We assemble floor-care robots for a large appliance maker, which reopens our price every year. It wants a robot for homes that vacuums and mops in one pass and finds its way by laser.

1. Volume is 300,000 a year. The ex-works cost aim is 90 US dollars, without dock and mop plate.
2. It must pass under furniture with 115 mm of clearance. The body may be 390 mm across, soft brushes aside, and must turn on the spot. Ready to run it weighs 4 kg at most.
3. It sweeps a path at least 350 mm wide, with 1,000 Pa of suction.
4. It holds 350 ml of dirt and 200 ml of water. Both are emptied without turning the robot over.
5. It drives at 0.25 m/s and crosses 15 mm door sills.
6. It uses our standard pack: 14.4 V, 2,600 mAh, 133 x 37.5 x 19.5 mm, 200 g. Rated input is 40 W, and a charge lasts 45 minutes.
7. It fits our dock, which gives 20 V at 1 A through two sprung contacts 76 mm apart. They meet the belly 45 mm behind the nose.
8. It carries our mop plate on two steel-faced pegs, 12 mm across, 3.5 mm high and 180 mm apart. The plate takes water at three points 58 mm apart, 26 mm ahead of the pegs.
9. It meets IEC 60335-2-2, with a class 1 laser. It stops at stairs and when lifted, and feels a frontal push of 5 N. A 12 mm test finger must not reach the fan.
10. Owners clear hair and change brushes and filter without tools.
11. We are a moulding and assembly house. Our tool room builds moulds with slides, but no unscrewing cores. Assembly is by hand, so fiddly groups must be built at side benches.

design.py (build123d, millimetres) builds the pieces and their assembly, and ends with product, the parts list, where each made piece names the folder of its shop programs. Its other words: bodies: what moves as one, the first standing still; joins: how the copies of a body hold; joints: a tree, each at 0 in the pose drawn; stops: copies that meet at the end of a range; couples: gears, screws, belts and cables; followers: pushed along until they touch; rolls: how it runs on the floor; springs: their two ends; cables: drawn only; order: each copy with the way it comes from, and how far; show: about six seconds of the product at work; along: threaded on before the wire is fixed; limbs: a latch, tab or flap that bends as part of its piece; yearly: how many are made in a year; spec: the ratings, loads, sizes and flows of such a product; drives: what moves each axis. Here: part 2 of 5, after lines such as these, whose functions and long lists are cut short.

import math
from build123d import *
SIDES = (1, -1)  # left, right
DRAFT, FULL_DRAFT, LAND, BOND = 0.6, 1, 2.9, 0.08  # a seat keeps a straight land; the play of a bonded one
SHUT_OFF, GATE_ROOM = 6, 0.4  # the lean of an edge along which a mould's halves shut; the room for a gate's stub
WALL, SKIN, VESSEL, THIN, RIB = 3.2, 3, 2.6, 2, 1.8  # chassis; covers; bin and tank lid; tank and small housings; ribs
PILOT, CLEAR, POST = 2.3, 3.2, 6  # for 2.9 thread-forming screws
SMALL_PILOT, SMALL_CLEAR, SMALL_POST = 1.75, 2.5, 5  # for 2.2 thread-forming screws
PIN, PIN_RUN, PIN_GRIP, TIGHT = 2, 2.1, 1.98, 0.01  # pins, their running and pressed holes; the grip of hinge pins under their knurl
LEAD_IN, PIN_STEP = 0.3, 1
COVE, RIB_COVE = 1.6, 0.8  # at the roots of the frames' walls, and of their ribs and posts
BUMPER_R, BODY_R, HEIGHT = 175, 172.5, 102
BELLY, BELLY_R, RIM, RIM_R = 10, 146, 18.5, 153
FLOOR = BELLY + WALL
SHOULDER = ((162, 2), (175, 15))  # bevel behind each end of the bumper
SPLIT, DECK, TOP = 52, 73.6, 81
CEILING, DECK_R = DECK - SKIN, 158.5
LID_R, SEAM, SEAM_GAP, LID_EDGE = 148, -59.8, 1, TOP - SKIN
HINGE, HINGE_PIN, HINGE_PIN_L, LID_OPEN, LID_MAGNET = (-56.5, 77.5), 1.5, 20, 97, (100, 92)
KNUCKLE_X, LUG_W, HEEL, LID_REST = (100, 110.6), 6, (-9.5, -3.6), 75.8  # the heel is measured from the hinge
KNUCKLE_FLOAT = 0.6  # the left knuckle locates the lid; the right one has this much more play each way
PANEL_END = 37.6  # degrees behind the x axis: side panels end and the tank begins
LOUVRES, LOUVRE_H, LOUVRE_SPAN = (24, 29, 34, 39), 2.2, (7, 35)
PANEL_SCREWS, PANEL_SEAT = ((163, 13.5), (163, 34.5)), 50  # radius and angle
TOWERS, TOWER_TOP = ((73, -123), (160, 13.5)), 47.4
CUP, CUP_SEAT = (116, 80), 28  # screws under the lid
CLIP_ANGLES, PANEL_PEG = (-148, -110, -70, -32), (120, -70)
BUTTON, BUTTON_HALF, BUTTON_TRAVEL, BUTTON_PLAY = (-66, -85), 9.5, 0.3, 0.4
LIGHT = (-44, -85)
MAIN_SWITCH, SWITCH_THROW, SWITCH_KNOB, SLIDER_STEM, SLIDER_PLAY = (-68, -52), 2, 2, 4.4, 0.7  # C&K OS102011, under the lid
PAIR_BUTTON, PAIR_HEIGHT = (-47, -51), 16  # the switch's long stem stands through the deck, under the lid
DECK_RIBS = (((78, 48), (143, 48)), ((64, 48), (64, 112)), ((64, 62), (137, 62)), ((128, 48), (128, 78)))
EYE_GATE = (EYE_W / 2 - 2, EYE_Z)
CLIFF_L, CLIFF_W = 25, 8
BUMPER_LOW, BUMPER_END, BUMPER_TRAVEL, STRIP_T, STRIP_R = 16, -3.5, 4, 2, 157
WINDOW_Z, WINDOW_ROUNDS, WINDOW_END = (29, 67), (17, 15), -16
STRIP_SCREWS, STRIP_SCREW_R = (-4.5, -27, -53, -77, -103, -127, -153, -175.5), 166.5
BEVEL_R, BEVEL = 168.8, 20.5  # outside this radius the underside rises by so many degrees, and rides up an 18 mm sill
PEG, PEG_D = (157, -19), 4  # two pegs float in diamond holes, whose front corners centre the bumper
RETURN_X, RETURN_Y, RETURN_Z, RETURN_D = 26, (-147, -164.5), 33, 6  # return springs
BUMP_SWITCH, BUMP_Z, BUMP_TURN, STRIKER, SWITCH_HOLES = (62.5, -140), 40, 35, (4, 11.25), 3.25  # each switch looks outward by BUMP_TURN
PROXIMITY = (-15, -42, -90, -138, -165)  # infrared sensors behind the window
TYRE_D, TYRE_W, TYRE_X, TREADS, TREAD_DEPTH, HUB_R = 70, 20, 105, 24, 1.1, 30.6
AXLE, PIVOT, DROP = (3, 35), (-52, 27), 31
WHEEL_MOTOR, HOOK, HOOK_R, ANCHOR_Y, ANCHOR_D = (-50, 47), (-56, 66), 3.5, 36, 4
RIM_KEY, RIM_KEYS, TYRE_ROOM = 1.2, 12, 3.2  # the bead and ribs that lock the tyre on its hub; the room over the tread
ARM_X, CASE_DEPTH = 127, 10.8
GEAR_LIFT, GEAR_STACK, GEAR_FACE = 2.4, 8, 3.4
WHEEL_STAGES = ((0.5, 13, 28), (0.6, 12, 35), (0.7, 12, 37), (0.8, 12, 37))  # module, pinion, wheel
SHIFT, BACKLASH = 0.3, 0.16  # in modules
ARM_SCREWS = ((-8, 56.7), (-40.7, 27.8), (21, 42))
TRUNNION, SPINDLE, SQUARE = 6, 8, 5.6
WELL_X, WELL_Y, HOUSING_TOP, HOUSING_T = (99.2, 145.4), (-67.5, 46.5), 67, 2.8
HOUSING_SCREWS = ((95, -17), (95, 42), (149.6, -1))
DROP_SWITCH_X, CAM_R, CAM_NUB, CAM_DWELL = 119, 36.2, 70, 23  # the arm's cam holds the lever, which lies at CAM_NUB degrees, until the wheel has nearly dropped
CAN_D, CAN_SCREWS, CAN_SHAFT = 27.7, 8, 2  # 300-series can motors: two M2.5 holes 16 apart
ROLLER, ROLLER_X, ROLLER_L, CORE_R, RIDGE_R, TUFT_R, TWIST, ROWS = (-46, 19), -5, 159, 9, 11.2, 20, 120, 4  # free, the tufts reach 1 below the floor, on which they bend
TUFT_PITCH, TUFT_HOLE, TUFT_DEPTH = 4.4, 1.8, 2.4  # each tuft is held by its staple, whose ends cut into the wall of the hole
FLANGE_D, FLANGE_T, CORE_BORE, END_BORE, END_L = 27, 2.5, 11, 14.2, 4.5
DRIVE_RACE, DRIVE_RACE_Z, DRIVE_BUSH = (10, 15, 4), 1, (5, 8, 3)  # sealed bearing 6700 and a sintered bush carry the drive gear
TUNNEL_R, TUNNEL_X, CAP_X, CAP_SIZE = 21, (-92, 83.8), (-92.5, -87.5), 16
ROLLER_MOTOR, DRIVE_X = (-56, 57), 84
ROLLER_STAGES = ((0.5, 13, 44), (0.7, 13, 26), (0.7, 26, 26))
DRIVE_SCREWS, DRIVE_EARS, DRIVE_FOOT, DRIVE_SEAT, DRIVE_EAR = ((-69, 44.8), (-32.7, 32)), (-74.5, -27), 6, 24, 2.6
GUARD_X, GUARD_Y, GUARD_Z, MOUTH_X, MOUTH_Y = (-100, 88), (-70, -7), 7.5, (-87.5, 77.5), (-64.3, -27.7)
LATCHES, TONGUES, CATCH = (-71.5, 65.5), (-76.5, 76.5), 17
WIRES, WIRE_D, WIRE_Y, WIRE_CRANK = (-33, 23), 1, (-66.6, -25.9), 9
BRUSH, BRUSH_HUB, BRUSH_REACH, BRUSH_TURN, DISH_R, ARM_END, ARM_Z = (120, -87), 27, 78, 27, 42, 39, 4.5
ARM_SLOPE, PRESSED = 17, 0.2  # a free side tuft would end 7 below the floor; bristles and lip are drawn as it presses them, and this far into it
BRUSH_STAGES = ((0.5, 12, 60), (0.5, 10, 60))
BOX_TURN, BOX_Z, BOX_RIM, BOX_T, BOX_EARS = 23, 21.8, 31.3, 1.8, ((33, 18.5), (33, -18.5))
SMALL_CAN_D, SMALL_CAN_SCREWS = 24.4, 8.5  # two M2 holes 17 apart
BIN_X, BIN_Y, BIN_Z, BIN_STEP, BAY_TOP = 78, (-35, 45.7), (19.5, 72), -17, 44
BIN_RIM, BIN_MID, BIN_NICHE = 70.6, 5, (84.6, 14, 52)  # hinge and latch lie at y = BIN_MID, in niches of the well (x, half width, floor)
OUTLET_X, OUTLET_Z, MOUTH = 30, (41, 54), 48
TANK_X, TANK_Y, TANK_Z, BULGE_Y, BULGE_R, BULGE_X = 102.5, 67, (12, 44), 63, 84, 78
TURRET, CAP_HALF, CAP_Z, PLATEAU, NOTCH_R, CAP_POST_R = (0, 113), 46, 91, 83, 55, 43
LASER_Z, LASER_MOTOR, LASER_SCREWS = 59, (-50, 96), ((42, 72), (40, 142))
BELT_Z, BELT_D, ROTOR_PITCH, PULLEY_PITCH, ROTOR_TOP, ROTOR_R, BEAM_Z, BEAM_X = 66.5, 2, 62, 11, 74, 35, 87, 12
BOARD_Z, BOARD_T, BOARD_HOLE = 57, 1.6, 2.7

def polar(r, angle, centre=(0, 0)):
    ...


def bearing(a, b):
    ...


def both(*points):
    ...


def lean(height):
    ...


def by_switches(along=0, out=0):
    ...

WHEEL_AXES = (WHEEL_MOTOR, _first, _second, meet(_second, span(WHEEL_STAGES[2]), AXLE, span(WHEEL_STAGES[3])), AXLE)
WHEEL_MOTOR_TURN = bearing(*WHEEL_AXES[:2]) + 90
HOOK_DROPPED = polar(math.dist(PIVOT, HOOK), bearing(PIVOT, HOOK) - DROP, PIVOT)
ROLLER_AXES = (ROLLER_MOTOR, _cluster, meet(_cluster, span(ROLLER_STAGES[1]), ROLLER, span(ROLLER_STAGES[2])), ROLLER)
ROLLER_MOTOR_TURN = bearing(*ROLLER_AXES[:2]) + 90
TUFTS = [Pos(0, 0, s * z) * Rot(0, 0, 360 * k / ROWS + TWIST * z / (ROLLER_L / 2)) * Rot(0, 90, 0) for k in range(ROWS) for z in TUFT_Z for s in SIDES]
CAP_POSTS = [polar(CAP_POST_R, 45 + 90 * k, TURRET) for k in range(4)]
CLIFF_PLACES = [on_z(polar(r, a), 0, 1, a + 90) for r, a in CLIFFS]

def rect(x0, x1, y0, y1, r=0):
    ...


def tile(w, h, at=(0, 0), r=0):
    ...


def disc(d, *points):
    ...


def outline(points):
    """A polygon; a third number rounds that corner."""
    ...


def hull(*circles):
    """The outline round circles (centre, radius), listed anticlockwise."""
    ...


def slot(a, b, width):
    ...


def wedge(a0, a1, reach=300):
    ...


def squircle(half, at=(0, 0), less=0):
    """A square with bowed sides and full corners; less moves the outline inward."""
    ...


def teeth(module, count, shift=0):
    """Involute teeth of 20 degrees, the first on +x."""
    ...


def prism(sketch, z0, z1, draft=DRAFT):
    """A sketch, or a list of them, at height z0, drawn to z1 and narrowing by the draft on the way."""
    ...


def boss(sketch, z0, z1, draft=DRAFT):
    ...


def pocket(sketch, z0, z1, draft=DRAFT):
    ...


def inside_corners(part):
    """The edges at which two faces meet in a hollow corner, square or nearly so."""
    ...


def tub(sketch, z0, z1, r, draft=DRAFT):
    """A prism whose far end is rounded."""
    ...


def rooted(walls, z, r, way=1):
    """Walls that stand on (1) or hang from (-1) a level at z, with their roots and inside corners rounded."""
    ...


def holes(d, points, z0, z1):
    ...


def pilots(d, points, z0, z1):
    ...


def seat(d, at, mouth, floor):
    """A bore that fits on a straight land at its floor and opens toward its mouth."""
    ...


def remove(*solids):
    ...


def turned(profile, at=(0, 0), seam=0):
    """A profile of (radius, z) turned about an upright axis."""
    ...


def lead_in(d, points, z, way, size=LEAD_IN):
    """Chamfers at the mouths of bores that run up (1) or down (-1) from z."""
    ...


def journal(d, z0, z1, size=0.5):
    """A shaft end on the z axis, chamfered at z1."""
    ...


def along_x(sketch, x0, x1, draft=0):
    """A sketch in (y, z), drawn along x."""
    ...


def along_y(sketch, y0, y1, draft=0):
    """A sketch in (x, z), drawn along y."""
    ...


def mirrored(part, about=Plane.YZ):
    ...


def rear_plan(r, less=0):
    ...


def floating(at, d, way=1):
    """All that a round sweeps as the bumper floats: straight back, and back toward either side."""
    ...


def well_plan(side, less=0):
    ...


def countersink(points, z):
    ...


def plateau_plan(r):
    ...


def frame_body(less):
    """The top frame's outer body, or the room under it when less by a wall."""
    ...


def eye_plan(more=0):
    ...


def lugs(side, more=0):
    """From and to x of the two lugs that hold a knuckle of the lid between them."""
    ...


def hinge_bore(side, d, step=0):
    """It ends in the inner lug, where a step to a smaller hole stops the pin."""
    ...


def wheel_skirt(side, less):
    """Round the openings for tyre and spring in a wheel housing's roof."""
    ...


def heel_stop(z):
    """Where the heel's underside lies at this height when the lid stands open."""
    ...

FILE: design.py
def make_top_frame():
    y, z = HINGE
    with BuildPart() as frame:
        add(frame_body(0))
        flare = lean(CEILING - SPLIT)
        inside = frame_body(SKIN) + prism(disc(2 * (DECK_R - SKIN + flare + 0.1)) & rect(-160, 160, -5, 10), SPLIT - 1, CEILING)
        stiff = [prism(disc(POST + 0.6, *both(TOWERS[1])), TOP, TOWER_TOP), prism(disc(POST + 0.6, *both(*LASER_SCREWS)), PLATEAU, LASER_Z + THIN)]
        remove(inside - stiff)
        boss(disc(2 * DECK_R) & rect(-160, 160, -160, SHOULDER[0][1] + 1), CEILING, DECK, 0)
        inner = DECK_R - SKIN  # the wall behind the bumper
        wall = turned([(inner, CEILING, COVE), (inner - 2, CEILING), (inner - 2, CEILING + 1), (DECK_R, CEILING + 1), (DECK_R, CEILING), (DECK_R + flare, SPLIT), (inner + flare, SPLIT)], seam=90)
        add([wall & prism(wedge(a, b) - disc(200), CEILING + 1, SPLIT, SHUT_OFF) for a, b in ((-150, -98), (-82, -30), (-17, 1.9), (-181.9, -163))])  # open at the nose, where fingers reach the bumper's socket
        boss([tile(2.4, 6, at) for at in both((RETURN_X, RETURN_Y[0] - 5.5))], CEILING, RETURN_Z + RETURN_D / 2 + 0.3)  # shuts the bumper's springs in
        add(rooted([prism(slot((s * a[0], a[1]), (s * b[0], b[1]), RIB), CEILING, CEILING - 5) for a, b in DECK_RIBS for s in SIDES], CEILING, RIB_COVE, -1))
        boss(disc(POST + 0.6 - 2 * lean(TOP - SPLIT), *both(TOWERS[1])), SPLIT, TOWER_TOP)
        add(rooted(prism(disc(POST + 0.4, *both(TOWERS[0])), CEILING, TOWER_TOP), CEILING, RIB_COVE, -1))
        # Bin well and screw cups
        well = (-BIN_X - 1, BIN_X + 1, BIN_Y[0] - 1, BIN_Y[1] + 1)
        x, half, floor = BIN_NICHE
        add(rooted([prism(rect(well[0] - VESSEL, well[1] + VESSEL, well[2] - VESSEL, well[3] + VESSEL, 7.6), CEILING, BAY_TOP + 0.3),
                    prism(rect(-x - THIN, x + THIN, BIN_MID - half - THIN, BIN_MID + half + THIN), CEILING, floor - THIN), prism(disc(12, *both(CUP)), CEILING, CUP_SEAT)], CEILING, COVE, -1))
        pocket(rect(*well, 5), DECK, BAY_TOP)
        remove(tub(rect(-x, x, BIN_MID - half, BIN_MID + half, 1.5), DECK, floor, THIN / 2))
        pocket(rect(-OUTLET_X - 7, OUTLET_X + 7, 40, 55), BAY_TOP, OUTLET_Z[1] + 4.5, SHUT_OFF)
        pocket(rect(-46, 46, -45, -30), BAY_TOP, 53, SHUT_OFF)
        pocket(disc(8, *both(CUP)), DECK, CUP_SEAT + THIN)
        for s in SIDES:
            add(rooted(prism(rect(s * (TANK_X - 1), s * (TANK_X + 0.8), 72, 105), CEILING, TANK_Z[1] + VESSEL + 0.3), CEILING, RIB_COVE, -1))  # keeps the tank down
            # An arch over each tyre and a skirt down to its housing shut the wheel well off
            boss(wheel_skirt(s, 0) - wheel_skirt(s, 1.6), CEILING, HOUSING_TOP + 0.3)
            add(along_x(disc(TYRE_D + 2 * (TYRE_ROOM + 2.4), AXLE) & rect(-50, 50, DECK - 1, TOP), s * (TYRE_X - 2.8), s * (TYRE_X + TYRE_W + 3)))
            remove(along_x(disc(TYRE_D + 2 * TYRE_ROOM, AXLE) & rect(-50, 50, CEILING - 1, TOP), s * (TYRE_X - 0.9), s * (TYRE_X + TYRE_W + 1)))
            (_, inner), (outer, _) = lugs(s)
            add([along_x(hull(((y, z), 1.7), ((y + 1.2, DECK - 0.1), 2.95)) & rect(-100, 0, DECK - 1, TOP), *ends) for ends in lugs(s)])
            remove(hinge_bore(s, HINGE_PIN - TIGHT, PIN_STEP))
            boss(rect(inner, outer, y + 4, y + 7.8), CEILING, CEILING - 2.6, 0)  # stops the lid's heel
            low, high = heel_stop(CEILING - 3), heel_stop(CEILING + 0.6)
            remove(along_x(outline([(y + HEEL[0] - 0.3, DECK), (y + HEEL[0] - 0.3, low[1]), low, high, (high[0], DECK)]), inner, outer))
        boss(disc(9, *both(LID_MAGNET)) - disc(6.1, *both(LID_MAGNET)), DECK, LID_REST, 0)  # the lid's rests
        for a in CLIP_ANGLES:
            pocket(Rot(0, 0, a) * rect(LID_R - 3, LID_R + 0.15, -4.5, 4.5), CEILING, DECK, 0)
        boss(disc(9, BUTTON), CEILING, CEILING - 3, 0)
        holes(5.4, [BUTTON], CEILING - 3, DECK)
        holes(3, both(PANEL_PEG), CEILING, DECK)
        holes(3.1, [LIGHT], CEILING, DECK)
        pocket(tile(SLIDER_STEM + 2 * SLIDER_PLAY + SWITCH_THROW, SLIDER_STEM + 2 * SLIDER_PLAY, MAIN_SWITCH), CEILING, DECK, 0)
        holes(4.8, [PAIR_BUTTON], CEILING, DECK)
        lead_in(4.8, [PAIR_BUTTON], CEILING, 1, 1)
        pocket(rect(DRIVE_X - 40, DRIVE_X + 1, ROLLER_MOTOR[0] - 6, ROLLER_MOTOR[0] + 6), CEILING, CEILING + 0.8, 0)  # over the roller motor
        holes(2 * ROTOR_R + 5, [TURRET], PLATEAU - 4, PLATEAU)
        holes(SMALL_CLEAR, CAP_POSTS, PLATEAU - 4, PLATEAU)
        holes(CLEAR, both(CUP), CUP_SEAT, CUP_SEAT + THIN)
        pilots(PILOT, both(*TOWERS), TOWER_TOP, TOWER_TOP + 13)
        pilots(PILOT, both(*LASER_SCREWS), LASER_Z + THIN, LASER_Z + THIN + 13)
        remove(along_y(eye_plan(0.05), 165, 180))
    return frame.part


def make_rear_window():
    with BuildPart() as window:
        add(along_y(eye_plan(), 180, 160))
        add(prism(disc(2 * (BODY_R - 0.4)) - disc(2 * (BODY_R - 2.4)), 0, 100, 0), mode=Mode.INTERSECT)
        add(along_y(disc(2.6, EYE_GATE), BODY_R - 4.4, BODY_R - 3))  # pad of the gate
    return window.part


def top_plate(plan):
    boss(plan, LID_EDGE, TOP - 0.6, 0)
    boss(plan, TOP - 0.6, TOP, 25)

def make_front_panel():
    edge = SEAM - SEAM_GAP
    with BuildPart() as panel:
        top_plate(Rot(0, 0, 90) * disc(2 * LID_R) & rect(-160, 160, -160, edge))
        remove(along_x(outline([(edge + 0.1, TOP - 1.1), (edge + 0.1, LID_EDGE - 1), (edge - 3, LID_EDGE - 1)]), -150, 150))  # clears the lid as it opens
        for a in CLIP_ANGLES:
            clip = [(LID_R - 1.35, LID_EDGE + 0.3), (LID_R + 0.01, LID_EDGE + 0.3), (LID_R + 0.1, CEILING), (LID_R + 0.7, CEILING), (LID_R + 0.7, CEILING - 0.5), (LID_R - 0.2, CEILING - 2.4), (LID_R - 1.15, CEILING - 2.4)]
            add(Rot(0, 0, a) * (along_y(outline(clip), -5, 5) & prism(rect(0, 200, -4.7, 4.7), LID_EDGE + 0.3, CEILING - 3, SHUT_OFF)))
        for at in (*both((105, -72), (35, -70), (45, -128)), (0, -100)):
            boss(tile(12, 1.3, at), TOP - SKIN, DECK)
        pocket([rect(s * (KNUCKLE_X[0] - 1), s * (KNUCKLE_X[1] + 1), HINGE[0] + HEEL[0] - 1, edge + 1) for s in SIDES], LID_EDGE, LID_EDGE + 0.4, 0)  # over the lid's heels
        boss(disc(3, *both(PANEL_PEG)), LID_EDGE, CEILING + 0.6)
        pocket(squircle(BUTTON_HALF + 0.25, BUTTON), LID_EDGE, TOP, 0)
        holes(1.6, [LIGHT], LID_EDGE, TOP)
    return panel.part


def make_lid():
    y, z = HINGE
    with BuildPart() as lid:
        with BuildSketch(mode=Mode.PRIVATE) as plan:
            add((Rot(0, 0, -90) * disc(2 * LID_R) & rect(-160, 160, SEAM, 160)) - plateau_plan(NOTCH_R))
            fillet(plan.vertices().group_by(Axis.Y)[-1], 4)
        top_plate(plan.sketch)
        boss((disc(2 * LID_R - 3) - disc(2 * (LID_R - RIB) - 3)) & (wedge(-14, 48) + wedge(132, 194)), LID_EDGE, DECK + 1)  # stiffening ribs
        boss(disc(9, *both(LID_MAGNET)) - disc(6.1, *both(LID_MAGNET)), LID_EDGE, LID_REST, 0)
        toe, under = y + HEEL[0], z + HEEL[1]
        for s, more in zip(SIDES, (0, KNUCKLE_FLOAT)):  # knuckles, whose heels swing down through the deck to their stops
            x0, x1 = KNUCKLE_X[0] + more, KNUCKLE_X[1] - more
            knuckle = prism(rect(s * x0, s * x1, toe, y + 14) - rect(s * (x0 + 3), s * (x1 - 3), y - 1.5, y + 15), LID_EDGE, under)
            add(knuckle & along_x(outline([(toe - 1, TOP), (toe - 1, under + 1.8), (toe + 0.8, under), (y + 15, under), (y + 15, TOP)]), -200, 200))
            boss([rect(s * (x - RIB / 2), s * (x + RIB / 2), y + 12, end) for x, end in ((KNUCKLE_X[0] + 1.1, 80), (KNUCKLE_X[1] - 1.5, AXLE[0] - 15))], LID_EDGE, DECK + 1)
            pocket([rect(*ends, SEAM - 1, y + 2.7) for ends in lugs(s, 0.2 + more)], LID_EDGE, z + 2.35, 0)
            remove(hinge_bore(s, HINGE_PIN + 0.1))
    return lid.part


def make_start_button():
    with BuildPart() as button:
        flange = LID_EDGE - BUTTON_PLAY  # the button rides on its switch, so that no tolerance holds that down
        boss(squircle(BUTTON_HALF + 1.6), flange - 1.2, flange, 0)
        boss(squircle(BUTTON_HALF), flange, TOP, FULL_DRAFT)
        pocket(squircle(BUTTON_HALF, less=1.6), flange - 1.2, TOP - 1.6, FULL_DRAFT)
        pocket(squircle(BUTTON_HALF, less=1.6) - squircle(BUTTON_HALF, less=2.7), TOP, TOP - 0.3, 0)
        boss(tile(5.2, 1.4) + tile(1.4, 5.2), TOP - 1.6, BOARD_Z + BOARD_T + 5)
    return button.part


def make_light_guide():
    with BuildPart() as guide:
        add(turned([(0, BOARD_Z + BOARD_T + 2), (1.3, BOARD_Z + BOARD_T + 2), (1.5, CEILING), (1.5, DECK), (2.2, DECK), (2.2, DECK + 1.2), (1.3, DECK + 1.2), (1.2, LID_EDGE), (0.72, LID_EDGE), (0.72, TOP), (0, TOP)]))
    return guide.part


def make_power_slider():
    foot = BOARD_Z + BOARD_T + 5
    with BuildPart() as slider:
        boss(tile(SLIDER_STEM, SLIDER_STEM, r=0.5), DECK + 0.2, foot)
        boss(tile(13, 8, r=1), DECK + 0.2, DECK + 1.4, 0)
        boss([tile(1.4, 6, (x, 0)) for x in (-2.8, 0, 2.8)], DECK + 1.4, DECK + 2.8, 0)
        pocket(tile(SWITCH_KNOB, SWITCH_KNOB), foot, foot + 3.5)  # its draft grips the knob
        pocket(tile(SWITCH_KNOB + 0.6, SWITCH_KNOB + 0.6), foot, foot + 0.4, 45)
    return slider.part


LOUVRE_MID = sum(LOUVRE_SPAN) / 2


def louvre_cutters():
    """The louvres, cut square to the middle of the panel; two sunken webs tie their bars."""
    half = BODY_R * math.sin(math.radians(LOUVRE_SPAN[1] - LOUVRE_SPAN[0]) / 2) - LOUVRE_H / 2
    webs = along_x([tile(1.4, 40, (s * half / 3, 30)) for s in SIDES], 162, BODY_R - 1.4, DRAFT)
    return [Rot(0, 0, LOUVRE_MID) * (along_x(slot((-half, z), (half, z), LOUVRE_H - 0.12), 163, 200, -DRAFT) - webs) for z in LOUVRES]


def behind_panel():
    return prism(rear_plan(BODY_R - SKIN + 0.1, SKIN), RIM, SPLIT)


def between_ends():
    """What lies between the leaning rebates inside a side panel's ends."""
    return prism(wedge(-1, PANEL_END - 0.1) & rect(SHOULDER[0][0] - 2.2, 200, 0, 200) + rect(100, 200, 30, 200), RIM, SPLIT, SHUT_OFF / 2 + 0.5)


def make_left_side_panel():
    with BuildPart() as panel:
        boss(rear_plan(BODY_R + 0.1) & wedge(-1, PANEL_END) & rect(SHOULDER[0][0] - 2.5, 200, 0, 200) + rect(0, 200, 30, 200), RIM, SPLIT)
        remove(behind_panel())
        remove(prism(rear_plan(BODY_R - SKIN + 0.6, SKIN - 0.5), RIM, SPLIT, -DRAFT) - between_ends())
        remove(*louvre_cutters())
        for r, a in PANEL_SCREWS:  # lugs
            boss(Rot(0, 0, a) * (slot((r, 0), (BODY_R + 5, 0), 7) & disc(2 * (BODY_R - 1))), PANEL_SEAT, PANEL_SEAT + THIN, 0)
            holes(CLEAR, [polar(r, a)], PANEL_SEAT, PANEL_SEAT + THIN)
    return panel.part


def make_right_side_panel():
    return mirrored(make_left_side_panel())


# Bumper

SHELL_IN, SHELL_OUT = 167.6, 169.9  # radii of the bumper's carrier wall at its foot
SHELL_FOOT = BUMPER_LOW + STRIP_T + 2


def shell_radius(z):
    return SHELL_OUT + lean(z - SHELL_FOOT)


def front_half(end=BUMPER_END):
    return prism(rect(-190, 190, -190, end), SPLIT, 100) + prism(rect(-190, 190, -190, end), SPLIT, 0)


def window_cutter(more=0):
    """All within the window's outline, seen from the side; its ends are round."""
    (z0, z1), (r0, r1) = WINDOW_Z, WINDOW_ROUNDS
    return along_x(outline([(-200, z0 - more), (WINDOW_END + more, z0 - more, r0 + more), (WINDOW_END + more, z1 + more, r1 + more), (-200, z1 + more)]), -190, 190)


def make_bumper_shell():
    with BuildPart() as shell:
        add(turned([(SHELL_IN, SHELL_FOOT), (SHELL_OUT, SHELL_FOOT), (BODY_R - 0.2, SHELL_FOOT), (BODY_R - 0.2, SPLIT), (BODY_R - 0.5, 73, 3), (161, TOP, 3), (156, TOP), (155.9, TOP - SKIN), (160.2, TOP - SKIN, COVE), (SHELL_IN - lean(52), 72.2, COVE)], seam=90))
        gusset = [(SHELL_IN, SPLIT - 6), (SHELL_IN + 1, SPLIT - 6), (SHELL_IN + 1, 73), (SHELL_IN - 3.2, 75.5)]
        add([along_y(outline([(s * x, z) for x, z in gusset]), BUMPER_END - THIN, 0) & prism(rect(-190, 190, BUMPER_END - THIN, 10), TOP, 0) for s in SIDES])  # inside each end
        add(front_half(), mode=Mode.INTERSECT)
        outside = turned([(SHELL_OUT - lean(1), SHELL_FOOT - 1), (180, SHELL_FOOT - 1), (180, 70), (shell_radius(70), 70)], seam=90)
        remove(outside & (window_cutter(0.1) + prism(tile(400, 400), 0, SPLIT, 0)))
        room = turned([(0, SHELL_FOOT), (SHELL_IN + 0.5, SHELL_FOOT), (SHELL_IN + 0.5, 73), (160.8, TOP - 1), (0, TOP - 1)], seam=90)
        for s in SIDES:  # spring seats and strikers
            x, y = s * RETURN_X, RETURN_Y[1]
            add(prism(tile(2.6, 10, (x, y - 5 + lean(TOP - RETURN_Z))), TOP, RETURN_Z - 4.5) & room)
            add([prism(tile(3.6, 12, (x + k * 5, y - 3.5)), TOP, RETURN_Z - 4.5) & room for k in SIDES])
            pocket(Rot(0, 0, s * 9.5 - 90) * rect(163, 171.5, -21, 21), SHELL_FOOT, RETURN_Z - 4.5)  # the sensors' leads pass under the seat
        face = lean(TOP - BUMP_Z - 3)
        add([prism(place * (rect(-3.2, 3.2, face, face - 2.4) + rect(-1.2, 1.2, -1, -9)), TOP, BUMP_Z - 1) & room for place in by_switches(*STRIKER)])
        for a in (-8, -50, -90, -130, -172):  # ribs that slide on the deck
            add(prism(Rot(0, 0, a) * rect(156.3, 172, -0.7, 0.7), TOP, DECK + 0.1) & room)
        for a in PROXIMITY:
            pocket(Rot(0, 0, a) * rect(163, 171.5, -9.4, 9.4), SHELL_FOOT, 50)
        for a in STRIP_SCREWS:  # clear of the skirt's posts
            pocket(Rot(0, 0, a) * rect(163, 171.5, -3, 3), SHELL_FOOT, SHELL_FOOT + 6.4)
        for at in both(BRUSH):  # clear of the brush drives
            pocket(Rot(0, 0, bearing((0, 0), at)) * rect(163, 171.5, -12, 12), SHELL_FOOT, BOX_RIM + BOX_T + 1)
    return shell.part


WINDOW_GLUE, WINDOW_T = 0.05, 1.6


def make_bumper_window():
    low, high = ((shell_radius(z) + WINDOW_GLUE, z) for z in (WINDOW_Z[0] - 1, WINDOW_Z[1] + 1))
    with BuildPart() as window:
        add(turned([low, (low[0] + WINDOW_T, low[1]), (high[0] + WINDOW_T, high[1]), high], seam=90))
        add(window_cutter(), mode=Mode.INTERSECT)
    return window.part


def bevel(r, z=BUMPER_LOW):
    """The point at this radius of the bumper's bevelled underside, or of a face above it that starts from z."""
    return r, z + (r - BEVEL_R) * math.tan(math.radians(BEVEL))


def make_bumper_skirt():
    foot, screws = BUMPER_LOW + STRIP_T, [polar(STRIP_SCREW_R, a) for a in STRIP_SCREWS]
    with BuildPart() as skirt:
        add(turned([bevel(173.4), bevel(BUMPER_R), (BUMPER_R - lean(WINDOW_Z[0] - 4 - BUMPER_LOW), WINDOW_Z[0] - 4), (BODY_R + 0.2, SPLIT), (shell_radius(SPLIT) + 0.05, SPLIT), (SHELL_OUT + 0.05, SHELL_FOOT), (168, SHELL_FOOT), (168, foot), (BEVEL_R, foot), bevel(173.4, foot)], seam=90))
        add(prism(rect(-190, 190, -190, BUMPER_END), BUMPER_LOW, SPLIT), mode=Mode.INTERSECT)
        remove(window_cutter(0.1) + along_x(rect(-200, WINDOW_END + 0.1, WINDOW_Z[0] + 17, SPLIT + 1), -190, 190))
        pocket(tile(7, 2 * GATE_ROOM + 0.2, (0, -173.4)), BUMPER_LOW, bevel(173.4, foot)[1], 0)  # for the stub of the strip's gate
        boss(disc(SMALL_POST, *screws), foot, foot + 8, FULL_DRAFT)
        pilots(SMALL_PILOT, screws, foot, foot + 7)
    return skirt.part


def make_bumper_strip():
    with BuildPart() as strip:
        plan = (disc(2 * 173.3) - disc(2 * STRIP_R)) & rect(-190, 190, -190, BUMPER_END)
        plan -= [floating(at, BRUSH_HUB + 3, -1) for at in both(BRUSH)]
        plan -= [Pos(0, -BUMPER_TRAVEL / 2) * place * tile(CLIFF_L + 8, CLIFF_W + 7, r=3) for place in CLIFF_PLACES[:3]]
        plan += [outline([(s * 154.8, PEG[1] - 2.8), (s * 162, PEG[1] - 2.8), (s * 162, PEG[1] + 7), (s * 154.8, PEG[1] + 4)]) for s in SIDES]
        plan -= [outline([(s * 150, BUMPER_END - 11), (s * 162, BUMPER_END + 1), (s * 150, BUMPER_END + 1)]) for s in SIDES]  # bevelled ends
        top = BUMPER_LOW + STRIP_T
        boss(plan, BUMPER_LOW, SHELL_FOOT, 0)
        add(turned([(150, BUMPER_LOW), (BEVEL_R, BUMPER_LOW), bevel(BUMPER_R), bevel(BUMPER_R, top), (BEVEL_R, top), (150, top)], seam=90), mode=Mode.INTERSECT)
        for at in both(PEG):
            add(turned([(0, BUMPER_LOW + 1), (PEG_D / 2, BUMPER_LOW + 1), (PEG_D / 2, RIM + WALL - 0.6), (PEG_D / 2 - 0.6, RIM + WALL), (0, RIM + WALL)], at))
        countersink([polar(STRIP_SCREW_R, a) for a in STRIP_SCREWS], BUMPER_LOW)
    return strip.part


def coil(outer, wire, length):
    with BuildPart() as spring:
        boss(disc(outer) - disc(outer - 2 * wire), 0, length, 0)
    return spring.part


def make_bumper_spring():
    return coil(RETURN_D, 0.45, RETURN_Y[0] - RETURN_Y[1])


# Laser turret

def make_turret_cap():
    with BuildPart() as cap:
        boss(squircle(CAP_HALF), CAP_Z, HEIGHT, 2)
        chamfer(cap.edges().group_by(Axis.Z)[-1], 0.6)
        pocket(squircle(CAP_HALF, less=2.4), HEIGHT - 1.7, HEIGHT, 0)
        holes(5, [(0, 0)], HEIGHT - 1.9 - GATE_ROOM, HEIGHT)  # for the stub of the inlay's gate
        remove(tub(squircle(CAP_HALF, less=2.2), CAP_Z, HEIGHT - 3.7, THIN / 2, 2))
        posts = [(x - TURRET[0], y - TURRET[1]) for x, y in CAP_POSTS]
        add(rooted(prism(disc(SMALL_POST - 0.4, *posts), PLATEAU, HEIGHT - 3, -FULL_DRAFT), HEIGHT - 3.7, THIN / 2, -1))
        pilots(SMALL_PILOT, posts, PLATEAU, PLATEAU + 9)
    return cap.part


def make_turret_top():
    with BuildPart() as top:
        boss(squircle(CAP_HALF, less=2.5), 0, 1.7, 0)
        fillet(top.edges().group_by(Axis.Z)[-1], 0.5)
    return top.part


RACE = (25, 37, 7)  # bearing 6805
RACE_Z = BELT_Z - RACE[2] / 2
SPEED_SENSOR, COIL_LEAD = polar(30, 0, TURRET), 7
LASER_MOTOR_TURN = bearing(TURRET, LASER_MOTOR) + 90


def make_laser_base():
    top, ears = LASER_Z + THIN, both(*LASER_SCREWS)
    with BuildPart() as base:
        boss(hull((TURRET, 37), (LASER_MOTOR, 15)) + [slot(TURRET, ear, 9) for ear in ears], LASER_Z, top, 0)
        boss(hull((TURRET, 37), (LASER_MOTOR, 15)), top, top + 2.5, 2)
        remove(tub(hull((TURRET, 35.5), (LASER_MOTOR, 13.5)), top + 2.5, top, THIN / 2, 2))
        boss(disc(RACE[0] + 3, TURRET), top, RACE_Z, 2)
        boss(disc(RACE[0] - BOND, TURRET), RACE_Z, RACE_Z + LAND, 0)
        boss(disc(RACE[0] - BOND, TURRET), RACE_Z + LAND, RACE_Z + RACE[2], FULL_DRAFT)
        remove(tub(disc(RACE[0] - 4, TURRET), LASER_Z, RACE_Z + RACE[2] - 3.6, THIN / 2, FULL_DRAFT))
        holes(20.1, [TURRET], RACE_Z + RACE[2] - 2, RACE_Z + RACE[2])
        holes(8, [TURRET], LASER_Z, RACE_Z + RACE[2])
        holes(2, [(TURRET[0] - COIL_LEAD, TURRET[1])], LASER_Z, RACE_Z + RACE[2])  # the coil's leads
        pocket(tile(4.2, 8.2, SPEED_SENSOR), LASER_Z, top, 0)
        holes(6.2, [LASER_MOTOR], LASER_Z, top)
        holes(2.3, [polar(s * SMALL_CAN_SCREWS, LASER_MOTOR_TURN, LASER_MOTOR) for s in SIDES], LASER_Z, top)
        holes(CLEAR, ears, LASER_Z, top)
    return base.part


def groove(pitch):
    """The vee of a pulley's rim, as points of its profile from below."""
    r = pitch / 2
    return [(r + 0.8, BELT_Z - 2.8), (r + 0.8, BELT_Z - 1.65), (r - 1, BELT_Z - 0.6), (r - 1, BELT_Z + 0.6), (r + 0.8, BELT_Z + 1.65), (r + 0.8, BELT_Z + 2.8)]


HEAD_SCREWS = both((23.7, 6))


def make_laser_rotor():
    bore, under, rim, cove = (RACE[1] + BOND) / 2, ROTOR_TOP - THIN, ROTOR_PITCH / 2, THIN / 2
    with BuildPart() as rotor:
        add(turned([(3, ROTOR_TOP), (3, under), (bore - 1.6, under, cove), (bore - 1, RACE_Z + 0.5), (bore + 2, RACE_Z + 0.5), (bore + 2.2, under, cove),
                    (rim - 2.8, under, cove), (rim - 2.6, BELT_Z - 2.8), *groove(ROTOR_PITCH), (rim + 0.8, under, cove), (ROTOR_R, under), (ROTOR_R, ROTOR_TOP)]))
        seat(2 * bore, (0, 0), RACE_Z, RACE_Z + RACE[2])
        boss(disc(2 * ROTOR_R - 3.4) - disc(2 * ROTOR_R - 6), ROTOR_TOP, ROTOR_TOP + 1.5, 0)
        holes(SMALL_CLEAR, HEAD_SCREWS, under, ROTOR_TOP)
        holes(2, [(COIL_LEAD, 0)], under, ROTOR_TOP)
        boss([Rot(0, 0, 24 * k) * rect(rim - 2.3, rim + 0.4, -1.5, 1.5) for k in range(1, 15)], BELT_Z - 2.8, BELT_Z - 3.4, 0)  # ticks for the speed sensor; the gap is the index
    return rotor.part


def beam_cutters():
    return [along_y(disc(7.4, (s * BEAM_X, BEAM_Z)), -25, -60) for s in SIDES]


def make_rotor_hood():
    with BuildPart() as hood:
        add(turned([(0, 97), (ROTOR_R - 0.4, 97, 3), (ROTOR_R, ROTOR_TOP), (ROTOR_R - 1.6, ROTOR_TOP), (ROTOR_R - 2, 95.4, 1.4), (0, 95.4)]))
        remove(*beam_cutters())
    return hood.part


def make_laser_pulley():
    with BuildPart() as pulley:
        add(turned([(0.99, BELT_Z - 2.8), *groove(PULLEY_PITCH), (0.99, BELT_Z + 2.8)]))
        pocket(disc(7) - disc(4.2), BELT_Z - 2.8, BELT_Z + 0.2, 0)
    return pulley.part



PINION_L = 3.8
THRUST_D, GEAR_GATE, GATE_D = 5, (3.5, 0), 1.2  # a gear's gate lies outside its thrust face, and its stub runs in a groove


def pinion(stage, shaft):
    r = shaft / 2
    with BuildPart() as gear:
        boss(teeth(stage[0], stage[1], SHIFT), 0, PINION_L, 0)
        remove(turned([(0, 0), (r + LEAD_IN, 0), (r, LEAD_IN), (r, PINION_L), (0, PINION_L)]))
    return gear.part


def make_drive_pinion():
    return pinion(WHEEL_STAGES[0], CAN_SHAFT)


def make_brush_pinion():
    return pinion(BRUSH_STAGES[0], PIN)


def wheel_of(stage, z0, z1, shift=-SHIFT, hub=0):
    """The large gear of a stage, its web thinned from one face."""
    boss(teeth(stage[0], stage[2], shift), z0, z1, 0)
    inner = stage[0] * (stage[2] - 3.2) - 3.2
    if hub and inner > hub + 4:
        pocket(disc(inner) - disc(hub), z0, (z0 + z1) / 2 - math.copysign(0.2, z1 - z0), 0)


def cluster(driven, driving, face=GEAR_FACE, length=GEAR_STACK, shift=SHIFT):
    with BuildPart() as gear:
        wheel_of(driven, 0, face, hub=6)
        boss(slot((0, 0), GEAR_GATE, GATE_D + 1), face, 0, 0)
        boss(teeth(driving[0], driving[1], shift), face, length, 0)
        holes(PIN_RUN, [(0, 0)], 0, length)
        lead_in(PIN_RUN, [(0, 0)], 0, 1)
        lead_in(PIN_RUN, [(0, 0)], length, -1)
    return gear.part


def make_first_wheel_gear():
    return cluster(*WHEEL_STAGES[0:2])


def make_second_wheel_gear():
    return cluster(*WHEEL_STAGES[1:3])


def make_third_wheel_gear():
    return cluster(*WHEEL_STAGES[2:4])


AXLE_END, BUSH_L, BUSH_D, BUSH_FLANGE = -16, 6, 11, 1  # from the arm's inner face


def make_axle_gear():
    top = GEAR_LIFT + GEAR_STACK
    with BuildPart() as gear:
        wheel_of(WHEEL_STAGES[3], top - 4, top, hub=10.5)
        boss(disc(10.5), top - 4, GEAR_LIFT - 0.2, 2)
        boss(disc(SPINDLE - 0.08), GEAR_LIFT, THIN - BUSH_L + 0.5, 0)
        boss(disc(SPINDLE - 0.08), THIN - BUSH_L + 0.5, THIN - BUSH_L - 0.3, 10)
        boss(tile(SQUARE, SQUARE, r=0.6), THIN - BUSH_L - 0.3, AXLE_END)
        journal(7, top, CASE_DEPTH + THIN, LEAD_IN)
        pocket(disc(4.4), CASE_DEPTH + THIN, AXLE_END + 11)
        pilots(PILOT, [(0, 0)], AXLE_END, AXLE_END + 9.5)
    return gear.part


def make_roller_cluster_gear():
    return cluster(*ROLLER_STAGES[0:2], shift=0)


def make_roller_idler_gear():
    with BuildPart() as gear:
        wheel_of(ROLLER_STAGES[1], GEAR_STACK - 4, GEAR_STACK, 0, 6)
        boss(disc(4), GEAR_STACK - 4, 0, 0)
        holes(PIN_RUN, [(0, 0)], 0, GEAR_STACK)
        lead_in(PIN_RUN, [(0, 0)], GEAR_STACK, -1)
    return gear.part


def make_roller_drive_gear():
    top, shoulder = GEAR_LIFT + GEAR_STACK, DRIVE_RACE_Z + DRIVE_RACE[2]
    with BuildPart() as gear:
        wheel_of(ROLLER_STAGES[2], top, top - 4, 0)
        boss(disc(11.4), top - 4, shoulder, 0)
        journal(DRIVE_RACE[0] + 0.03, shoulder, 0, LEAD_IN)
        journal(DRIVE_BUSH[0] - 0.06, top, top + DRIVE_BUSH[2] + 0.2, LEAD_IN)
        pocket(tile(SQUARE + 0.06, SQUARE + 0.06, r=0.4), 0, top - 3)
        holes(2, [(0, 0)], top + DRIVE_BUSH[2] + 0.2, top - 1)
    return gear.part


BRUSH_GEAR_Z, BRUSH_STACK, BRUSH_PIN_Z = BOX_Z + BOX_T + 0.3, 7.1, BOX_Z + 0.3


def make_brush_cluster_gear():
    return cluster(*BRUSH_STAGES, face=2.8, length=BRUSH_STACK)


def detent(more):
    """The beads of a side brush's square, or the grooves that they click into."""
    root, crest = SQUARE / 2 - 0.1, SQUARE / 2 + 0.2 + more
    return [along_y(outline([(s * x, z) for x, z in ((root, 13.1 - more), (crest, 13.7 - more), (crest, 14 + more), (root, 14.4 + more))]), -2 - more, 2 + more) for s in SIDES]


def make_brush_output_gear():
    with BuildPart() as gear:
        wheel_of(BRUSH_STAGES[1], BRUSH_GEAR_Z + 3.4, BRUSH_GEAR_Z, hub=9)
        boss(disc(SPINDLE - 0.1), BRUSH_GEAR_Z, BRUSH_GEAR_Z - LAND, 0)
        boss(disc(SPINDLE - 0.1), BRUSH_GEAR_Z - LAND, RIM - 0.3, FULL_DRAFT)
        boss(tile(SQUARE, SQUARE, r=0.6), RIM - 0.3, 13, 0)
        add(detent(0))
        pocket(tile(1.3, SQUARE + 1), 13, RIM - 0.5, FULL_DRAFT)  # two prongs that spring into the brush
        journal(3.4, BRUSH_GEAR_Z + 3.4, BOX_RIM + BOX_T, LEAD_IN)
        pocket(disc(3), 13, BRUSH_GEAR_Z + 1)
    return gear.part


# Drive wheels. Arms and covers are drawn in (y, z), with their own z pointing outboard.

def arm_plan(more):
    motor, _, second, third, axle = WHEEL_AXES
    return hull((motor, 11.3 + more), (third, 14.3 + more), (axle, 16.3 + more), (second, 11.8 + more))


def arm_flange():
    return arm_plan(1.7) + hull((PIVOT, 5), (WHEEL_MOTOR, 8)) + hull((HOOK, HOOK_R), (WHEEL_MOTOR, 6))


def cam_plan(inner):
    """An arc about the pivot, with a ramp at the end that lets the drop switch go."""
    start, end = CAM_NUB - 4, CAM_NUB + CAM_DWELL
    with BuildSketch() as plan:
        with BuildLine():
            arc = CenterArc(PIVOT, CAM_R, start, end - start)
            Polyline(arc @ 1, polar(CAM_R - 2, end + 5.5, PIVOT), polar(inner, end + 5.5, PIVOT), polar(inner, start, PIVOT), arc @ 0)
        make_face()
    return plan.sketch


PIN_FOOT, PIN_L = 1, 12  # the gears' pins are pressed home in the cover, and their free ends lie in blind holes of the case


def pin_caps(axes, inside):
    """Blind seats in a cover, under bosses on its outer face."""
    thrust_pads(axes, inside, -1)
    boss(disc(5, *axes), inside + THIN, inside + THIN + 1.3, 0)
    holes(PIN_GRIP, axes, inside - 1, inside + PIN_FOOT + PIN_L - CASE_DEPTH)
    lead_in(PIN_GRIP, axes, inside - 0.3, 1)


def pin_feet(axes):
    """Blind holes in a case's floor; their play takes up the scatter between case and cover."""
    thrust_pads(axes, THIN, 1)
    holes(PIN_RUN, axes, PIN_FOOT - 0.1, GEAR_LIFT)
    lead_in(PIN_RUN, axes, THIN + 0.3, -1)


def gate_grooves(axes, face, way):
    pocket(disc(2 * GEAR_GATE[0] + GATE_D + 1, *axes) - disc(THRUST_D, *axes), face, face - way * GATE_ROOM, 0)


def thrust_pads(axes, face, way):
    boss(disc(THRUST_D, *axes), face, face + way * 0.3, 0)
    gate_grooves(axes, face, way)


def motor_seat(at, turn):
    holes(10.1, [at], -1, THIN)
    holes(2.8, [polar(s * CAN_SCREWS, turn, at) for s in SIDES], -1, THIN)


def make_left_gear_arm():
    with BuildPart() as arm:
        boss(arm_flange() + disc(SMALL_POST + 0.6, *ARM_SCREWS) + cam_plan(CAM_R - 8), 0, THIN, 0)
        boss(cam_plan(CAM_R - 4) - disc(CAN_D + 1, WHEEL_MOTOR), 0, DROP_SWITCH_X - 2.5 - ARM_X)
        boss(arm_plan(1.7), THIN, CASE_DEPTH, FULL_DRAFT)
        boss(disc(SMALL_POST + 0.4, *ARM_SCREWS), THIN, CASE_DEPTH, FULL_DRAFT)
        boss(disc(3.5, HOOK), THIN, CASE_DEPTH)
        boss(disc(9, PIVOT), THIN, CASE_DEPTH, FULL_DRAFT)
        remove(tub(arm_plan(0), CASE_DEPTH, THIN, RIB_COVE, FULL_DRAFT))
        boss(disc(9, PIVOT), 0, WELL_X[0] + HOUSING_T + 0.4 - ARM_X)
        boss(disc(TRUNNION, PIVOT), WELL_X[0] + HOUSING_T + 0.4 - ARM_X, WELL_X[0] - ARM_X, 0)
        pocket(disc(5, PIVOT), CASE_DEPTH, WELL_X[0] + 5 - ARM_X)
        collar = THIN - BUSH_L + BUSH_FLANGE  # the bush is pressed in from the wheel's side, up to its flange
        boss(disc(BUSH_D + 4, AXLE), 0, collar, FULL_DRAFT)
        seat(BUSH_D - 0.04, AXLE, THIN, collar)
        lead_in(BUSH_D - 0.04, [AXLE], collar, 1)
        motor_seat(WHEEL_MOTOR, WHEEL_MOTOR_TURN)
        pin_feet(WHEEL_AXES[1:4])
        pilots(SMALL_PILOT, ARM_SCREWS, CASE_DEPTH, THIN)
    return arm.part


def make_right_gear_arm():
    return mirrored(make_left_gear_arm(), Plane.XY)


def make_left_arm_cover():
    top = CASE_DEPTH + THIN
    with BuildPart() as cover:
        boss(arm_flange() + disc(SMALL_POST + 0.6, *ARM_SCREWS), CASE_DEPTH, top, 0)
        boss(disc(4.8, PIVOT), CASE_DEPTH, CASE_DEPTH - 2.4, 0)  # pilot, which enters before the pins
        boss(disc(4.8, PIVOT), CASE_DEPTH - 2.4, CASE_DEPTH - 3, 40)
        boss(disc(9, PIVOT), top, WELL_X[1] - HOUSING_T - 0.4 - ARM_X, 0)
        boss(disc(TRUNNION, PIVOT), top, WELL_X[1] - ARM_X, 0)
        pocket(disc(2.6, PIVOT), WELL_X[1] - ARM_X, CASE_DEPTH - 1)
        boss(disc(11, AXLE), top, top + 1.2, 0)
        holes(7.15, [AXLE], CASE_DEPTH, top + 2)
        lead_in(7.15, [AXLE], CASE_DEPTH, 1)
        pin_caps(WHEEL_AXES[1:4], CASE_DEPTH)
        holes(SMALL_CLEAR, ARM_SCREWS, CASE_DEPTH, top)
    return cover.part


def make_right_arm_cover():
    return mirrored(make_left_arm_cover(), Plane.XY)


HUB_SEAT = ARM_X + AXLE_END - TYRE_X


def rim_line():
    """The rim's outside from face to face, as (radius, z); its bead keeps the tyre from walking off."""
    mid = TYRE_W / 2
    return [(HUB_R - 0.1, 0.5), (HUB_R, mid - 1), (HUB_R + RIM_KEY, mid - 1), (HUB_R + RIM_KEY, mid + 1), (HUB_R, mid + 1), (HUB_R - 0.1, TYRE_W - 0.5)]


def rim_keys():
    """Cross ribs to both sides of the bead, which drive the tyre."""
    mid, ribs = TYRE_W / 2, [Rot(0, 0, 360 * (k + 0.5) / RIM_KEYS) * rect(HUB_R - 1, HUB_R + RIM_KEY - 0.1, -0.9, 0.9) for k in range(RIM_KEYS)]
    return [prism(ribs, mid + s, mid + s * 7.5) for s in SIDES]


def make_wheel_hub():
    nose = ARM_X + THIN - BUSH_L - 0.3 - TYRE_X
    with BuildPart() as hub:
        add(turned([(CLEAR / 2, HUB_SEAT - THIN), (3.6, HUB_SEAT - THIN), (3.8, 0.5), *rim_line(), (HUB_R - 2.6, TYRE_W - 0.5), (HUB_R - 2.8, 3.1), (6, 3.1), (5.6, nose), (CLEAR / 2, nose)], seam=30))
        boss([Rot(0, 0, 60 * k) * rect(5, HUB_R - 1.5, -0.8, 0.8) for k in range(6)], 3.1, 11)
        fillet([edge for edge in inside_corners(hub.part) if 5 < math.hypot(*tuple(edge @ 0.5)[:2]) < HUB_R - 2], VESSEL / 2)
        add(rim_keys())
        pocket(tile(SQUARE + 0.05, SQUARE + 0.05, r=0.6), nose, HUB_SEAT)
    return hub.part


def make_tyre():
    r, pitch = TYRE_D / 2, 360 / TREADS
    with BuildPart() as tyre:
        add(turned([(HUB_R - 0.1, 0), (r - TREAD_DEPTH, 0), (r - TREAD_DEPTH, TYRE_W), (HUB_R - 0.1, TYRE_W), *rim_line()[::-1]], seam=pitch / 4))
        remove(*rim_keys())
        mid, blocks = TYRE_W / 2, []
        for s in SIDES:
            shoulder = outline([(-3.9, mid + s * mid), (3.9, mid + s * mid), (3.9, mid + s * 5.6), (-3.9, mid + s * 5.6)])
            middle = outline([(-3.8, mid + s * 0.5), (3.8, mid + s * 0.5), (1.9, mid + s * 4.4), (-1.9, mid + s * 4.4)])
            pair = [along_x(sketch, r - 2, r + 1) & prism(disc(TYRE_D, (0, 0)), 0, TYRE_W, 0) for sketch in (shoulder, middle)]
            blocks += [Rot(0, 0, pitch * (k + j / 2)) * block for k in range(TREADS) for j, block in enumerate(pair)]
        add(blocks)
    return tyre.part


SWITCH_L, SWITCH_H, SWITCH_T, SWITCH_FOOT, LEVER_HINGE, LEVER_L = 12.8, 6.5, 5.8, 1.5, (-5.4, 5.6), 10.8
LEVER_FREE, LEVER_PRESSED, LEVER_NUB = 13, 2, 1.2


def lever_tip(angle):
    return polar(1, angle + 90, polar(LEVER_L, angle, LEVER_HINGE))


DROP_SWITCH = tuple(a + b for a, b in zip(polar(CAM_R + LEVER_NUB + 0.02, CAM_NUB, PIVOT), lever_tip(LEVER_PRESSED)))
SPRING_X, SPRING_Y = ARM_X + (THIN + CASE_DEPTH) / 2, (HOOK[0] + 1.7, ANCHOR_Y - 1.8)

def make_left_wheel_housing():
    foot, under, shelf = PIVOT[1], HOUSING_TOP - HOUSING_T, HOOK[1] - 0.8
    stop = HOOK_DROPPED[0] + math.sqrt(HOOK_R ** 2 - (under - HOOK_DROPPED[1]) ** 2)
    with BuildPart() as housing:
        boss(well_plan(1), foot, HOUSING_TOP)
        remove(tub(well_plan(1, HOUSING_T), foot, under, RIB_COVE) - prism(rect(ARM_X - 0.7, 160, SPRING_Y[1] - 4, 60), shelf - HOUSING_T, HOUSING_TOP, -DRAFT))
        # The spring's hook lies on a shelf, at the root of its post; the deck keeps it from lifting off
        pocket(rect(SPRING_X - 4.4, SPRING_X + 4.4, SPRING_Y[1] - 2, ANCHOR_Y + 4.4, 1), shelf, HOUSING_TOP, 0)
        r = ANCHOR_D / 2
        add(turned([(0, shelf), (r + 0.5, shelf), (r, shelf + 0.5), (r - 0.1, CEILING - 0.3), (0, CEILING - 0.3)], (SPRING_X, ANCHOR_Y)))
        boss(tile(SWITCH_T + 3.2, SWITCH_L + 4, (DROP_SWITCH_X, DROP_SWITCH[0])), HOUSING_TOP, HOUSING_TOP + LAND, 2)
        pocket(tile(SWITCH_T + 0.3, SWITCH_L + 0.7, (DROP_SWITCH_X, DROP_SWITCH[0])), under, HOUSING_TOP + LAND, -FULL_DRAFT)  # the switch hangs by its board, under the deck
        pocket(rect(TYRE_X - 1.5, TYRE_X + TYRE_W + 1, AXLE[0] - 22, AXLE[0] + 22, 2), under, HOUSING_TOP, 0)
        x0, x1, x2 = ARM_X - 0.5, SPRING_X - 3.6, ARM_X + CASE_DEPTH + THIN + 0.5  # the slot's ends stop the arm
        pocket(outline([(x0, HOOK[0] - HOOK_R), (x2, HOOK[0] - HOOK_R), (x2, stop), (x2 - 3.3, stop), (x2 - 3.3, SPRING_Y[1] - 0.04), (x1, SPRING_Y[1] - 0.04), (x1, stop), (x0, stop)]), HOOK[1] - 4.5, CEILING, 0)
        pocket(rect(104.2, 109, WELL_Y[0] - 1, WELL_Y[0] + 4), 42, HOUSING_TOP, -SHUT_OFF)  # the leads of motor and switch
        pocket(tile(3, 4, (DROP_SWITCH_X, DROP_SWITCH[0] - SWITCH_L / 2 - 1)), HOUSING_TOP, HOUSING_TOP + LAND, 0)
        for x, y in HOUSING_SCREWS:
            boss(rect(x - 3.4, x + 5.2, y - 3.5, y + 3.5, 1) if x < TYRE_X else rect(x - 5.2, x + 3.4, y - 3.5, y + 3.5, 1), foot, foot + HOUSING_T, 0)
        holes(CLEAR, HOUSING_SCREWS, foot, foot + HOUSING_T)
        remove(along_x(hull((PIVOT, TRUNNION / 2 + 0.1), ((PIVOT[0], 14), TRUNNION / 2 + 0.5)), WELL_X[0] - 1, WELL_X[1] + 1))
    return housing.part


def make_right_wheel_housing():
    return mirrored(make_left_wheel_housing())


def make_suspension_spring():
    return coil(6, 0.7, SPRING_Y[1] - SPRING_Y[0])


# Roller and its drive

def drive_plan(more):
    motor, middle, idler, out = ROLLER_AXES
    return hull((out, 10.6 + more), (middle, 12.2 + more), (motor, 11.3 + more), (idler, 10.6 + more))


def drive_ear_cutters():
    return [along_y(disc(CLEAR, (y, DRIVE_FOOT)), DRIVE_SEAT - 1, 90) for y in DRIVE_EARS]


def make_roller_gear_case():
    with BuildPart() as case:
        boss(drive_plan(1.7), 0, CASE_DEPTH, FULL_DRAFT)
        boss(disc(SMALL_POST + 0.6, *DRIVE_SCREWS), 0, CASE_DEPTH, FULL_DRAFT)
        boss(rect(DRIVE_EARS[0] - 3.6, DRIVE_EARS[1] + 3.6, DRIVE_SEAT - lean(DRIVE_FOOT), DRIVE_SEAT + DRIVE_EAR + lean(DRIVE_FOOT)), 0, DRIVE_FOOT + 3.5)
        remove(tub(drive_plan(0), CASE_DEPTH, THIN, RIB_COVE, FULL_DRAFT))
        boss(disc(2 * TUNNEL_R + 4, ROLLER) & (rect(-100, 0, FLOOR + 3, 100) + rect(ROLLER[0] - 13, 0, FLOOR + 0.3, 100)) - drive_plan(0), 0, THIN, 0)  # closes the tunnel's end
        collar = (disc(CAN_D + 3.6, ROLLER_MOTOR) - disc(CAN_D + 0.2, ROLLER_MOTOR)) & tile(40, 19, ROLLER_MOTOR)
        boss(disc(CAN_D + 3.6, ROLLER_MOTOR) & tile(40, 19, ROLLER_MOTOR) - drive_plan(0), 0, THIN, 0)
        boss(collar, 0, -9, FULL_DRAFT)
        motor_seat(ROLLER_MOTOR, ROLLER_MOTOR_TURN)
        (_, outer, width), floor = DRIVE_RACE, DRIVE_RACE_Z
        boss(disc(outer + 3.6, ROLLER), THIN, floor + width, 0)
        seat(outer + BOND, ROLLER, floor + width, floor)
        lead_in(outer + BOND, [ROLLER], floor + width, -1)
        holes(12.6, [ROLLER], 0, floor)
        pin_feet(ROLLER_AXES[1:3])
        pilots(SMALL_PILOT, DRIVE_SCREWS, CASE_DEPTH, THIN)
        remove(*drive_ear_cutters())
    return case.part


def make_roller_gear_cover():
    with BuildPart() as cover:
        boss(drive_plan(1.6) + disc(SMALL_POST + 0.4, *DRIVE_SCREWS), 0, THIN, 0)
        _, outer, length = DRIVE_BUSH
        boss(disc(outer + 3.4, ROLLER), THIN, length + 0.7, 0)
        holes(outer - 0.04, [ROLLER], 0, length - 0.2)
        holes(outer - 2, [ROLLER], 0, length + 0.7)
        lead_in(outer - 0.04, [ROLLER], 0, 1)
        pin_caps(ROLLER_AXES[1:3], 0)
        holes(SMALL_CLEAR, DRIVE_SCREWS, 0, THIN)
    return cover.part


def chevron(section):
    """A section twisted both ways from the roller's middle."""
    half = Solid.extrude_linear_with_rotation(section.face(), (0, 0, 0), (0, 0, ROLLER_L / 2), TWIST)
    return half + half.mirror(Plane.XY)


def core_bores():
    step = ROLLER_L / 2 - END_L - 0.3
    return [prism(disc(CORE_BORE), s * step, s * 1, 0.55) + prism(disc(END_BORE), s * step, s * (ROLLER_L / 2 + 30), 0) for s in SIDES]


def roller_blank():
    with BuildPart() as core:
        add(chevron(hull(*[c for k in range(ROWS) for c in (((0, 0), CORE_R), (polar(RIDGE_R - 1, 360 * (k + 0.5) / ROWS), 1))])))
        remove(*core_bores())
    return core.part


def make_roller_core():
    r, floor = TUFT_HOLE / 2, CORE_R - TUFT_DEPTH
    hole = turned([(0, floor - 0.6 * r), (r, floor), (r, RIDGE_R), (0, RIDGE_R)])
    with BuildPart() as core:
        add(roller_blank())
        remove(*[place * hole for place in TUFTS])
    return core.part


def make_roller_tuft():  # free, it stands out to TUFT_R; every tuft is drawn as short as the floor bends it in passing
    r, floor, tip = TUFT_HOLE / 2 + 0.02, CORE_R - TUFT_DEPTH, ROLLER[1] + PRESSED
    with BuildPart() as tuft:
        add(turned([(0, floor), (r, floor), (r, CORE_R + 0.1), (2, tip - 0.11), (0, tip)]))
    return tuft.part


def roller_end():
    boss(disc(FLANGE_D), 0, FLANGE_T, 0)
    boss(disc(END_BORE + 0.05), 0, -LAND, 0)
    boss(disc(END_BORE + 0.05), -LAND, -END_L, 10)
    pocket(disc(END_BORE - 3.6), -END_L, 0)


def make_roller_drive_end():
    neck = DRIVE_X - 0.3 - ROLLER_X - ROLLER_L / 2
    with BuildPart() as end:
        roller_end()
        boss(disc(9), FLANGE_T, neck)
        boss(tile(SQUARE, SQUARE, r=0.8), neck, neck + 3.5)
        boss(tile(SQUARE - 0.1, SQUARE - 0.1, r=0.8), neck + 3.5, neck + 4.3, 25)
        pocket(disc(3.4), 0, neck + 2.5, 1.5)
    return end.part


def make_roller_idle_end():
    with BuildPart() as end:
        roller_end()
        boss(disc(6.4), 0, -7, FULL_DRAFT)
        holes(2.97, [(0, 0)], -LAND, FLANGE_T)
        pocket(disc(2.97), -LAND, -7, -FULL_DRAFT)
    return end.part


def make_roller_cap():
    with BuildPart() as cap:
        boss(tile(CAP_SIZE, CAP_SIZE, r=2), 0, CAP_X[1] - CAP_X[0])
        pocket(tile(CAP_SIZE - 3.2, CAP_SIZE - 3.2, r=0.6) - disc(9.4), CAP_X[1] - CAP_X[0], THIN, 0)
        holes(5.9, [(0, 0)], 0, 4)
        holes(3.8, [(0, 0)], 4, 5)
    return cap.part


def make_roller_guard():
    (x0, x1), (y0, y1) = GUARD_X, GUARD_Y
    with BuildPart() as guard:
        boss(outline([(x0 + 15, y0), (x1 - 3, y0), (x1, y0 + 4), (x1, y1, 2), (x0, y1, 2), (x0, y0 + 17)]), GUARD_Z, BELLY, 0)
        pocket(rect(*MOUTH_X, *MOUTH_Y, 1), GUARD_Z, BELLY, 0)
        pocket(rect(DRIVE_X - 0.4, x1, ROLLER[0] - 9, ROLLER[0] + 9), GUARD_Z, BELLY, 0)
        step = (MOUTH_X[1] - MOUTH_X[0]) / 3
        for n in range(3):  # three ladders of three cells, with a gap behind each wire
            a, b = (MOUTH_X[0] + step * k for k in (n, n + 1))
            a, b = a + (2.5 if n else -0.7), b - (2.5 if n < 2 else -0.7)
            cell = (b - a - 1.4) / 3
            boss(rect(a, b, -18, y1) - [tile(cell - 1.4, 8.2, (a + 0.7 + cell * (k + 0.5), -12.5)) for k in range(3)], GUARD_Z, GUARD_Z - 2.5, 3)
        pocket(disc(4, (MOUTH_X[0] - 6, -24), (MOUTH_X[1] + 5, -24)), GUARD_Z, GUARD_Z + 0.5, 0)  # dimples in the cheeks
        for xs, y, way in ((LATCHES, y1, 1), (TONGUES, y0, -1)):
            for x in xs:
                half = 10.5 if way > 0 else 3
                face = y + way * (1.4 if way > 0 else 2.4)
                boss(rect(x - half, x + half, y - way, face), GUARD_Z, BELLY, 0)
                boss(rect(x - half, x + half, face - way * 1.15, face), BELLY, CATCH + 2.3)
                ramp = 1.4 * (way > 0)  # the rear barbs let go when the tabs are pulled; the front ones are hooks
                barb = outline([(face + way * a, z) for a, z in ((-0.5, BELLY), (0, BELLY), (0.1, CATCH - 0.1 * ramp), (0.6, CATCH + 0.4 * ramp), (0.6, CATCH + 0.8), (-0.5, CATCH + 2.3))])
                add([along_x(barb, x + s * 7.6, x + s * 10.3) for s in SIDES] if way > 0 else along_x(barb, x - 2.8, x + 2.8))
        for x in LATCHES:  # finger tabs
            add(along_x(outline([(y1, GUARD_Z), (y1 + 6.9, GUARD_Z, 2), (y1 + 6.9, BELLY), (y1, BELLY)]), x - 7, x + 7))
        boss(rect(*CAP_X, ROLLER[0] - 6, ROLLER[0] + 6) - rect(CAP_X[0] + 1.5, CAP_X[1] - 1.5, ROLLER[0] - 4.5, ROLLER[0] + 4.5), BELLY, ROLLER[1] - CAP_SIZE / 2 - 0.05, 0)
        boss(rect(CAP_X[0] - 2.2, CAP_X[0] - 0.1, ROLLER[0] - 6, ROLLER[0] + 6), BELLY, ROLLER[1] - 4)  # keeps the roller in its socket
        pocket([tile(1.6, 3, (6.6 * k, y0)) for k in range(-10, 11)], GUARD_Z, GUARD_Z + 1, 0)  # comb along the front edge
        holes(WIRE_D + BOND, [p for x in WIRES for p in ((x + WIRE_CRANK, WIRE_Y[0]), (x, WIRE_Y[1]))], GUARD_Z, BELLY)
    return guard.part


WIRE_BEND, WIRE_Z = 1.2, GUARD_Z - 1.3


def make_guard_wire():
    with BuildPart() as wire:
        with BuildLine() as path:
            FilletPolyline((0, WIRE_Y[1], BELLY), (0, WIRE_Y[1], WIRE_Z), (0, WIRE_Y[0], WIRE_Z), (WIRE_CRANK, WIRE_Y[0], WIRE_Z), (WIRE_CRANK, WIRE_Y[0], BELLY), radius=WIRE_BEND)
        with BuildSketch(Plane((0, WIRE_Y[1], BELLY))):
            Circle(WIRE_D / 2)
        sweep(path=path.line)
    return wire.part
